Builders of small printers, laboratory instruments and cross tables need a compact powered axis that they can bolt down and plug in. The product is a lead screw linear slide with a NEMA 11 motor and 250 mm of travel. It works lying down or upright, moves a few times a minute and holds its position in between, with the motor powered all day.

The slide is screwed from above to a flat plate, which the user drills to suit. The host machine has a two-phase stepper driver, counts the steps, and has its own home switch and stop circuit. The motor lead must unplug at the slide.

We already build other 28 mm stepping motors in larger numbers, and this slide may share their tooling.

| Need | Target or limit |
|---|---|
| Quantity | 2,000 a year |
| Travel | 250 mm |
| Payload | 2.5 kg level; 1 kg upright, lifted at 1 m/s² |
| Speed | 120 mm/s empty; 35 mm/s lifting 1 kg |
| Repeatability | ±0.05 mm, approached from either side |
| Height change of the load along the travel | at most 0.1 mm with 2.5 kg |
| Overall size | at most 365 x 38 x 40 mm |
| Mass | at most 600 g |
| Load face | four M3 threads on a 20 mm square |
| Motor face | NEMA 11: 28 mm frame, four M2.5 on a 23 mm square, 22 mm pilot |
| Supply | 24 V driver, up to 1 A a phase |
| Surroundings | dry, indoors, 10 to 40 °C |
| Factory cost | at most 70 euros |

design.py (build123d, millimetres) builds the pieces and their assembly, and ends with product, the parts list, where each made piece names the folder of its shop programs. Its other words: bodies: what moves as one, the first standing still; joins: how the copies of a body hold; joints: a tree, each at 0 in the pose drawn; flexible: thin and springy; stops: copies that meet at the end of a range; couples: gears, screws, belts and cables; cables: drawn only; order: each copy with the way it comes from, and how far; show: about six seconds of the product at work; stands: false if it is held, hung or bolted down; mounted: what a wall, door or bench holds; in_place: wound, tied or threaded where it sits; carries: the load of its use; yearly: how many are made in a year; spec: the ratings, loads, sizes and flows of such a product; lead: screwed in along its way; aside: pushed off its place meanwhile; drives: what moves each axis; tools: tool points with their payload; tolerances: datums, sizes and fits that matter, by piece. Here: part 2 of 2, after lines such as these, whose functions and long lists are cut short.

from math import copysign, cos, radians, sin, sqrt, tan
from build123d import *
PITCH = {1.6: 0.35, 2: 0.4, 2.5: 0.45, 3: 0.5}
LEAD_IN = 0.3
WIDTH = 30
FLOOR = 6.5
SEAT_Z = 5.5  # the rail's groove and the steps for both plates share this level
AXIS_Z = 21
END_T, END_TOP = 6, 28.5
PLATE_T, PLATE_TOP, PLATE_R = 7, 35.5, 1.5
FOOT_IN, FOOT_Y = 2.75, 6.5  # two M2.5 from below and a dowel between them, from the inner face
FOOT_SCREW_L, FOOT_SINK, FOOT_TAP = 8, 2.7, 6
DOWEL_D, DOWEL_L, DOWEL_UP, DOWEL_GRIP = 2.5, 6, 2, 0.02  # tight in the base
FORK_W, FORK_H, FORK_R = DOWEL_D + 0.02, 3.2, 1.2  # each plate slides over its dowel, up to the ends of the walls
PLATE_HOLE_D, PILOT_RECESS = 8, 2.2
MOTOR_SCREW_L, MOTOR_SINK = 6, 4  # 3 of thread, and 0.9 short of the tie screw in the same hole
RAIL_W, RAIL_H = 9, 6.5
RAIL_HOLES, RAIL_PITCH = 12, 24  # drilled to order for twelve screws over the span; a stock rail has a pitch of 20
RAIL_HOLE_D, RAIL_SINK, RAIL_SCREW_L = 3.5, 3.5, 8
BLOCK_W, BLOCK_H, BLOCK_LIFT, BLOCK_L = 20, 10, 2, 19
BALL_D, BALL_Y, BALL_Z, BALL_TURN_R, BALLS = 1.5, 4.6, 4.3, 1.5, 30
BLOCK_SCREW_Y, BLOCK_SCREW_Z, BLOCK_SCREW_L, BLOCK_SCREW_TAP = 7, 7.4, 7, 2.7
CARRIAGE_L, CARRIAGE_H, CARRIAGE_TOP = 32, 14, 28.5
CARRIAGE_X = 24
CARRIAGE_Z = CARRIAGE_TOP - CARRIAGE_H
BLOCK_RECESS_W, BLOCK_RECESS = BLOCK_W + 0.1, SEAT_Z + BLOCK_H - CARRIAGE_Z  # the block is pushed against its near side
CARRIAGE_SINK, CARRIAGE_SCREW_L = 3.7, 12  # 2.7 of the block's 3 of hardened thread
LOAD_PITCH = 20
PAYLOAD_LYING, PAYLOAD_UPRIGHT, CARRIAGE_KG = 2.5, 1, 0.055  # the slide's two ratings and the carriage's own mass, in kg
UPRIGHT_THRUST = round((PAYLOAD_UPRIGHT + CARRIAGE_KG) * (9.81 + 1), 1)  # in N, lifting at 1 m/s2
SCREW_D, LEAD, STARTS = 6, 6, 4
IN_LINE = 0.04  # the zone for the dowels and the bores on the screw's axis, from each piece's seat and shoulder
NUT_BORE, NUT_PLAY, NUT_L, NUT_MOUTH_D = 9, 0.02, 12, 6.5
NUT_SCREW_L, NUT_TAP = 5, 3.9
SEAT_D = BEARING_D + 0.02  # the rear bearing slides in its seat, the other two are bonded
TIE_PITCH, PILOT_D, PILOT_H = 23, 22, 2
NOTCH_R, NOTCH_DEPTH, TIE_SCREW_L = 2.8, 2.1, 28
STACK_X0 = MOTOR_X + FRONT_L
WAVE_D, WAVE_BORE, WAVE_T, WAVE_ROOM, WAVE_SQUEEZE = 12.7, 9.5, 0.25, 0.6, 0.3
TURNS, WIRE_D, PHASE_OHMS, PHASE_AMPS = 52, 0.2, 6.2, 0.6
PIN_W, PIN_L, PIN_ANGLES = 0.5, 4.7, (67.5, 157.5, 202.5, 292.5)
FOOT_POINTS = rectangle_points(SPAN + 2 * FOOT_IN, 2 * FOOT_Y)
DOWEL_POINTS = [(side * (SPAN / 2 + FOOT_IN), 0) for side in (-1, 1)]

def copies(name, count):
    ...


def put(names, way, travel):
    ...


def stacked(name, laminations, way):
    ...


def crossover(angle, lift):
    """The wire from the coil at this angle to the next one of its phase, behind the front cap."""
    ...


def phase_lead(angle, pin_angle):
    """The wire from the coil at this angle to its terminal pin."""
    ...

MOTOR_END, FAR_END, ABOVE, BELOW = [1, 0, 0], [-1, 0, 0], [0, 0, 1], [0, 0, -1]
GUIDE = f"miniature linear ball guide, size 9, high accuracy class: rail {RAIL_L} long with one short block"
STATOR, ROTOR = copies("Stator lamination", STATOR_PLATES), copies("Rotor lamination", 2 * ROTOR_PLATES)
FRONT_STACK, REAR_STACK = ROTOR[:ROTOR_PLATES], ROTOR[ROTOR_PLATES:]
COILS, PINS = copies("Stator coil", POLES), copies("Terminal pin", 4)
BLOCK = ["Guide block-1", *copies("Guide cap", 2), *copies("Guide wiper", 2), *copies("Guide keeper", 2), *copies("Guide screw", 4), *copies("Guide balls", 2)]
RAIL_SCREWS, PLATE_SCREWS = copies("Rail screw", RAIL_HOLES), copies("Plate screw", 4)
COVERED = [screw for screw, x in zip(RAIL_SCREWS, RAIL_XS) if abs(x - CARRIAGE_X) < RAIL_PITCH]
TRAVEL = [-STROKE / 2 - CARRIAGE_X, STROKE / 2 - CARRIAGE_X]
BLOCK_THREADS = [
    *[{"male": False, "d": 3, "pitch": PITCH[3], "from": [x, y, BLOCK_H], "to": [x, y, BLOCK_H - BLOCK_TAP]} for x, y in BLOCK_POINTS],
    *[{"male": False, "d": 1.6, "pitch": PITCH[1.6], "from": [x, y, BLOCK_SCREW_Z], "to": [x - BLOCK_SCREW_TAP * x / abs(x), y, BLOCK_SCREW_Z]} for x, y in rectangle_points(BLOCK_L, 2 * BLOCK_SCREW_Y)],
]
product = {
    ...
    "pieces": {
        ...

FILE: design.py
        "Wave washer": {"bought": f"wave spring washer {WAVE_BORE} x {WAVE_D} x {WAVE_T} for a 13 mm bearing, 37 N", "material": "spring steel", "finish": "blackened steel", "grams": 0.11, "flexible": True},
        "Bearing 624 inner": {"bought": "BEARING 624"},
        "Bearing 624 outer": {"bought": "BEARING 624"},
        "Bearing 695 inner": {"bought": "BEARING 695"},
        "Bearing 695 outer": {"bought": "BEARING 695"},
        "Guide rail": {"bought": GUIDE, "material": "stainless steel 420", "finish": "stainless steel", "grams": 106},
        "Guide block": {"bought": GUIDE, "material": "stainless steel 420", "finish": "stainless steel", "grams": 14, "threads": BLOCK_THREADS},
        "Guide cap": {"bought": GUIDE, "material": "acetal (POM)", "finish": "black plastic", "grams": 0.5},
        "Guide wiper": {"bought": GUIDE, "material": "rubber NBR", "finish": "black rubber", "grams": 0.1},
        "Guide keeper": {"bought": GUIDE, "material": "stainless spring steel 301", "finish": "stainless steel", "grams": 0.02},
        "Guide balls": {"bought": GUIDE, "material": "stainless steel 420", "finish": "chrome", "grams": 0.4},
        "Guide screw": {"bought": GUIDE, "material": "stainless steel 304", "finish": "blackened steel", "grams": 0.15, "threads": [{"male": True, "d": 1.6, "pitch": PITCH[1.6], "from": [0, 0, 0], "to": [0, 0, -BLOCK_SCREW_L]}]},
        "Rail screw": {"bought": f"ISO4762 M3x{RAIL_SCREW_L}", "finish": "blackened steel"},
        "Carriage screw": {"bought": f"ISO4762 M3x{CARRIAGE_SCREW_L}", "finish": "steel"},
        "Plate screw": {"bought": f"ISO4762 M2.5x{FOOT_SCREW_L}", "finish": "blackened steel"},
        "Motor screw": {"bought": f"ISO4762 M2.5x{MOTOR_SCREW_L}", "finish": "blackened steel"},
        "Tie screw": {"bought": f"ISO7045 M2.5x{TIE_SCREW_L}", "finish": "zinc steel"},
        "Nut screw": {"bought": f"ISO7045 M2x{NUT_SCREW_L}", "finish": "zinc steel"},
        "Dowel": {"bought": f"ISO2338 {DOWEL_D}x{DOWEL_L}"},
    },
    "bodies": {
        "frame": ["Base-1"],
        "carriage": ["Carriage-1", *copies("Carriage screw", 4), "Lead nut-1", *copies("Nut screw", 2), *BLOCK],
        "rotor": ["Lead screw-1", "Rotor shaft-1", *ROTOR, "Rotor magnet-1", *copies("Spacer", 2), *copies("Bearing 624 inner", 2), "Bearing 695 inner-1"],
    },
    "joins": [
        *[[dowel, "Base-1", "press"] for dowel in copies("Dowel", 2)],
        # Retaining compound. The motor's front bearing takes the screw's thrust both ways; the far journal floats in its bearing.
        ["Bearing 624 outer-1", "End plate-1", "glue"],
        ["Bearing 695 outer-1", "Front cap-1", "glue"],
        ["Lead screw-1", "Rotor shaft-1", "glue"],  # the stub; its tip is also screwed home with 0.4 N m
        ["Bearing 695 inner-1", "Rotor shaft-1", "press"],
        ["Bearing 624 inner-2", "Rotor shaft-1", "press"],
        *[[part, "Rotor shaft-1", "glue"] for part in (*ROTOR, "Rotor magnet-1")],
        *[[a, b, "press"] for stack in (STATOR, FRONT_STACK, REAR_STACK) for a, b in zip(stack, stack[1:])],
        *[[coil, insulator, "tie"] for coil in COILS for insulator in copies("Insulator", 2)],  # wound round both
        *[[pin, "Insulator-2", "press"] for pin in PINS],
        ["Insulator-2", "Joint board-1", "press"],  # four pegs take the plug's forces off the pins
        *[[part, "Joint board-1", "solder"] for part in (*PINS, "Socket-1")],
        # Every screw goes in with medium threadlocker, which is not listed as a join
    ],
    "joints": [
        {"name": "travel", "type": "slide", "on": "frame", "moves": "carriage", "at": [CARRIAGE_X, 0, SEAT_Z + BALL_Z], "axis": [1, 0, 0], "range": TRAVEL},
        {"name": "rotor", "type": "hinge", "on": "frame", "moves": "rotor", "at": [STACK_X0, 0, AXIS_Z], "axis": [1, 0, 0]},
    ],
    "stops": [
        {"joint": "travel", "at": TRAVEL[0], "between": ["Carriage-1", "End plate-1"]},
        {"joint": "travel", "at": TRAVEL[1], "between": ["Carriage-1", "Motor plate-1"]},
    ],
    "couples": [{"follows": "rotor", "drive": "travel", "ratio": -360 / LEAD, "between": ["Lead screw-1", "Lead nut-1"], "starts": STARTS}],
    # 0.035 N m running and 0.06 N m holding, through the lead at an efficiency of a half; 1200 rpm is the speed without a load.
    # The peak is what it holds at rest. The 2.5 kg rating is for a level rail, which carries the weight: 4 N start it at 1 m/s2.
    # Upright the rating is 1 kg, which takes 11.4 of the 18 N.
    # The lead does not lock itself and there is no brake: upright, the host keeps the holding current on, or lowers the load first.
    # The motor turns the rotor, which is the screw; its force is stated at the carriage
    "drives": [{"joint": "travel", "by": ["Stator coil-1", "Rotor magnet-1"], "rated": 18, "peak": 31, "speed": 120, "brake": False}],
    "tools": [{"on": "Carriage-1", "at": [CARRIAGE_X, 0, CARRIAGE_TOP], "payload_kg": PAYLOAD_LYING}],  # with the rail level
    # Supply: the host's 24 V chopper driver, 0.6 A a phase (3.7 V across 6.2 ohm), plugs into the 1 A socket.
    # Phase A: socket 1, board, pin 1, coils 3, 1, 7, 5, pin 2, board, socket 2.
    # Phase B: socket 3, board, pin 3, coils 6, 4, 2, 8, pin 4, board, socket 4.
    # The four coils of a phase are wound left and right in turn.
    # There is no brake, encoder, sensor or fan; the host's stop circuit cuts the driver's supply.
    "cables": [
        *[{"d": WIRE_D, "finish": "copper", "through": crossover(angle, 0.9)} for angle in (180, 270, 0)],
        *[{"d": WIRE_D, "finish": "copper", "through": crossover(angle, 1.5)} for angle in (315, 45, 135)],
        *[{"d": WIRE_D, "finish": "copper", "through": phase_lead(angle, pin)} for angle, pin in zip((90, 180, 225, 315), PIN_ANGLES)],
    ],
    "order": [
        stacked("stator stack", STATOR, MOTOR_END),
        stacked("front stack", FRONT_STACK, FAR_END),
        stacked("rear stack", REAR_STACK, MOTOR_END),
        # The grind steps of the laminations are done on the stator's stack, and on the bonded rotor between the shaft's centres,
        # with the front bearing masked.
        {"group": "rotor", "steps": [
            {"put": ["Rotor shaft-1"]},
            put(["Bearing 695 inner-1", "Bearing 695 outer-1"], MOTOR_END, 32),
            *[put(part, MOTOR_END, 28) for part in ("Spacer-1", "@front stack", "Rotor magnet-1", "@rear stack", "Spacer-2")],
            put(["Bearing 624 inner-2", "Bearing 624 outer-2"], MOTOR_END, 8),
        ]},
        {"group": "board", "steps": [{"put": ["Joint board-1"]}, put("Socket-1", FAR_END, 5)]},
        {"group": "stator", "steps": [
            {"put": ["@stator stack"]},
            put("Insulator-1", FAR_END, 12),
            put("Insulator-2", MOTOR_END, 12),
            put(PINS, MOTOR_END, 5),
            {"put": COILS, "in_place": "wound"},
            put("@board", MOTOR_END, 8),
        ]},
        {"group": "rear cap", "steps": [{"put": ["Rear cap-1"]}, put("Wave washer-1", FAR_END, 8)]},
        {"group": "motor", "steps": [
            {"put": ["@stator"]},
            put("@rotor", FAR_END, 32),
            put("Front cap-1", FAR_END, 20),
            put("@rear cap", MOTOR_END, 10),
            put(copies("Tie screw", 4), MOTOR_END, 32),
            put("Motor plate-1", FAR_END, 10),
            put(copies("Motor screw", 4), FAR_END, 12),
        ]},
        {"group": "carriage", "steps": [{"put": ["Carriage-1"]}, put("Lead nut-1", MOTOR_END, 15), put(copies("Nut screw", 2), MOTOR_END, 10)]},
        {"group": "end plate", "steps": [{"put": ["End plate-1"]}, put(["Bearing 624 inner-1", "Bearing 624 outer-1"], MOTOR_END, 8)]},
        {"put": ["Base-1"]},
        put(copies("Dowel", 2), ABOVE, 10),
        put(["Guide rail-1", *BLOCK], ABOVE, 12),
        put([screw for screw in RAIL_SCREWS if screw not in COVERED], ABOVE, 15),
        {**put(COVERED, ABOVE, 15), "aside": {part: [2 * RAIL_PITCH, 0, 0] for part in BLOCK}},
        put("@carriage", ABOVE, 10),
        put(copies("Carriage screw", 4), ABOVE, 18),
        put("@motor", MOTOR_END, 10),
        put([screw for screw, (x, _) in zip(PLATE_SCREWS, FOOT_POINTS) if x > 0], BELOW, 12),
        # The screw is wound through the nut, and the shaft is turned onto its tip from behind the motor.
        {**put("Lead screw-1", FAR_END, 52 * LEAD), "lead": LEAD, "at": [0, 0, AXIS_Z]},
        put("@end plate", FAR_END, 8),
        put([screw for screw, (x, _) in zip(PLATE_SCREWS, FOOT_POINTS) if x < 0], BELOW, 12),
    ],
    "show": [
        {"move": {"travel": TRAVEL[1] - 1}, "seconds": 1.4},
        {"move": {"travel": TRAVEL[0] + 1}, "seconds": 2.6, "steady": True},
        {"move": {"travel": -96}, "seconds": 0.7},
        {"move": {"travel": -48}, "seconds": 0.7},
        {"move": {"travel": 0}, "seconds": 0.7},
    ],
    "tolerances": {
        "Base": {
            "datums": [[0, 0, SEAT_Z], [0, -RAIL_W / 2, (SEAT_Z + FLOOR) / 2]],
            "features": [{"at": [x, y + (DOWEL_D - DOWEL_GRIP) / 2, SEAT_Z / 2], "position": IN_LINE} for x, y in DOWEL_POINTS],
        },
        **{plate: {
            "datums": [[(FOOT_Y + WIDTH / 2) / 2, SEAT_Z - AXIS_Z, FOOT_IN], [FORK_W / 2, SEAT_Z + DOWEL_UP / 2 - AXIS_Z, FOOT_IN]],
            "features": [{"at": [d / 2, 0, z], "size": "H7", "position": IN_LINE}],
        } for plate, d, z in (("End plate", SEAT_D, END_T / 2), ("Motor plate", PILOT_D, PLATE_T - PILOT_RECESS / 2))},
        "Carriage": {
            "datums": [[0, 0, BLOCK_RECESS], [0, -BLOCK_W / 2, (LEAD_IN + BLOCK_RECESS) / 2]],
            "features": [{"at": [0, NUT_BORE / 2, AXIS_Z - CARRIAGE_Z], "size": "H7", "position": IN_LINE}],
        },
    },
    "carries": [{"on": ["Carriage-1"], "newtons": 25}],
    "stands": False,
    "mounted": ["Base-1"],
    "spec": {
        "size": [330, 33.5, 35.5],  # the body is 30 wide; the socket's hood stands out on the far side
        "grams": 530,
        "volts": 24,
        "watts": 4.5,
        "mates": [["Front cap-1", "NEMA 11"], ["Carriage-1", f"holes {LOAD_PITCH}"]],
        "work": [{"drive": "rotor", "by": "motor", "out": "travel", "travel": 250, "newtons": UPRIGHT_THRUST, "rated": 35}],
        "loads": [{"on": "Carriage-1", "newtons": 25, "way": [0, 0, -1]}, {"joint": "travel", "newtons": 31}],
    },
}
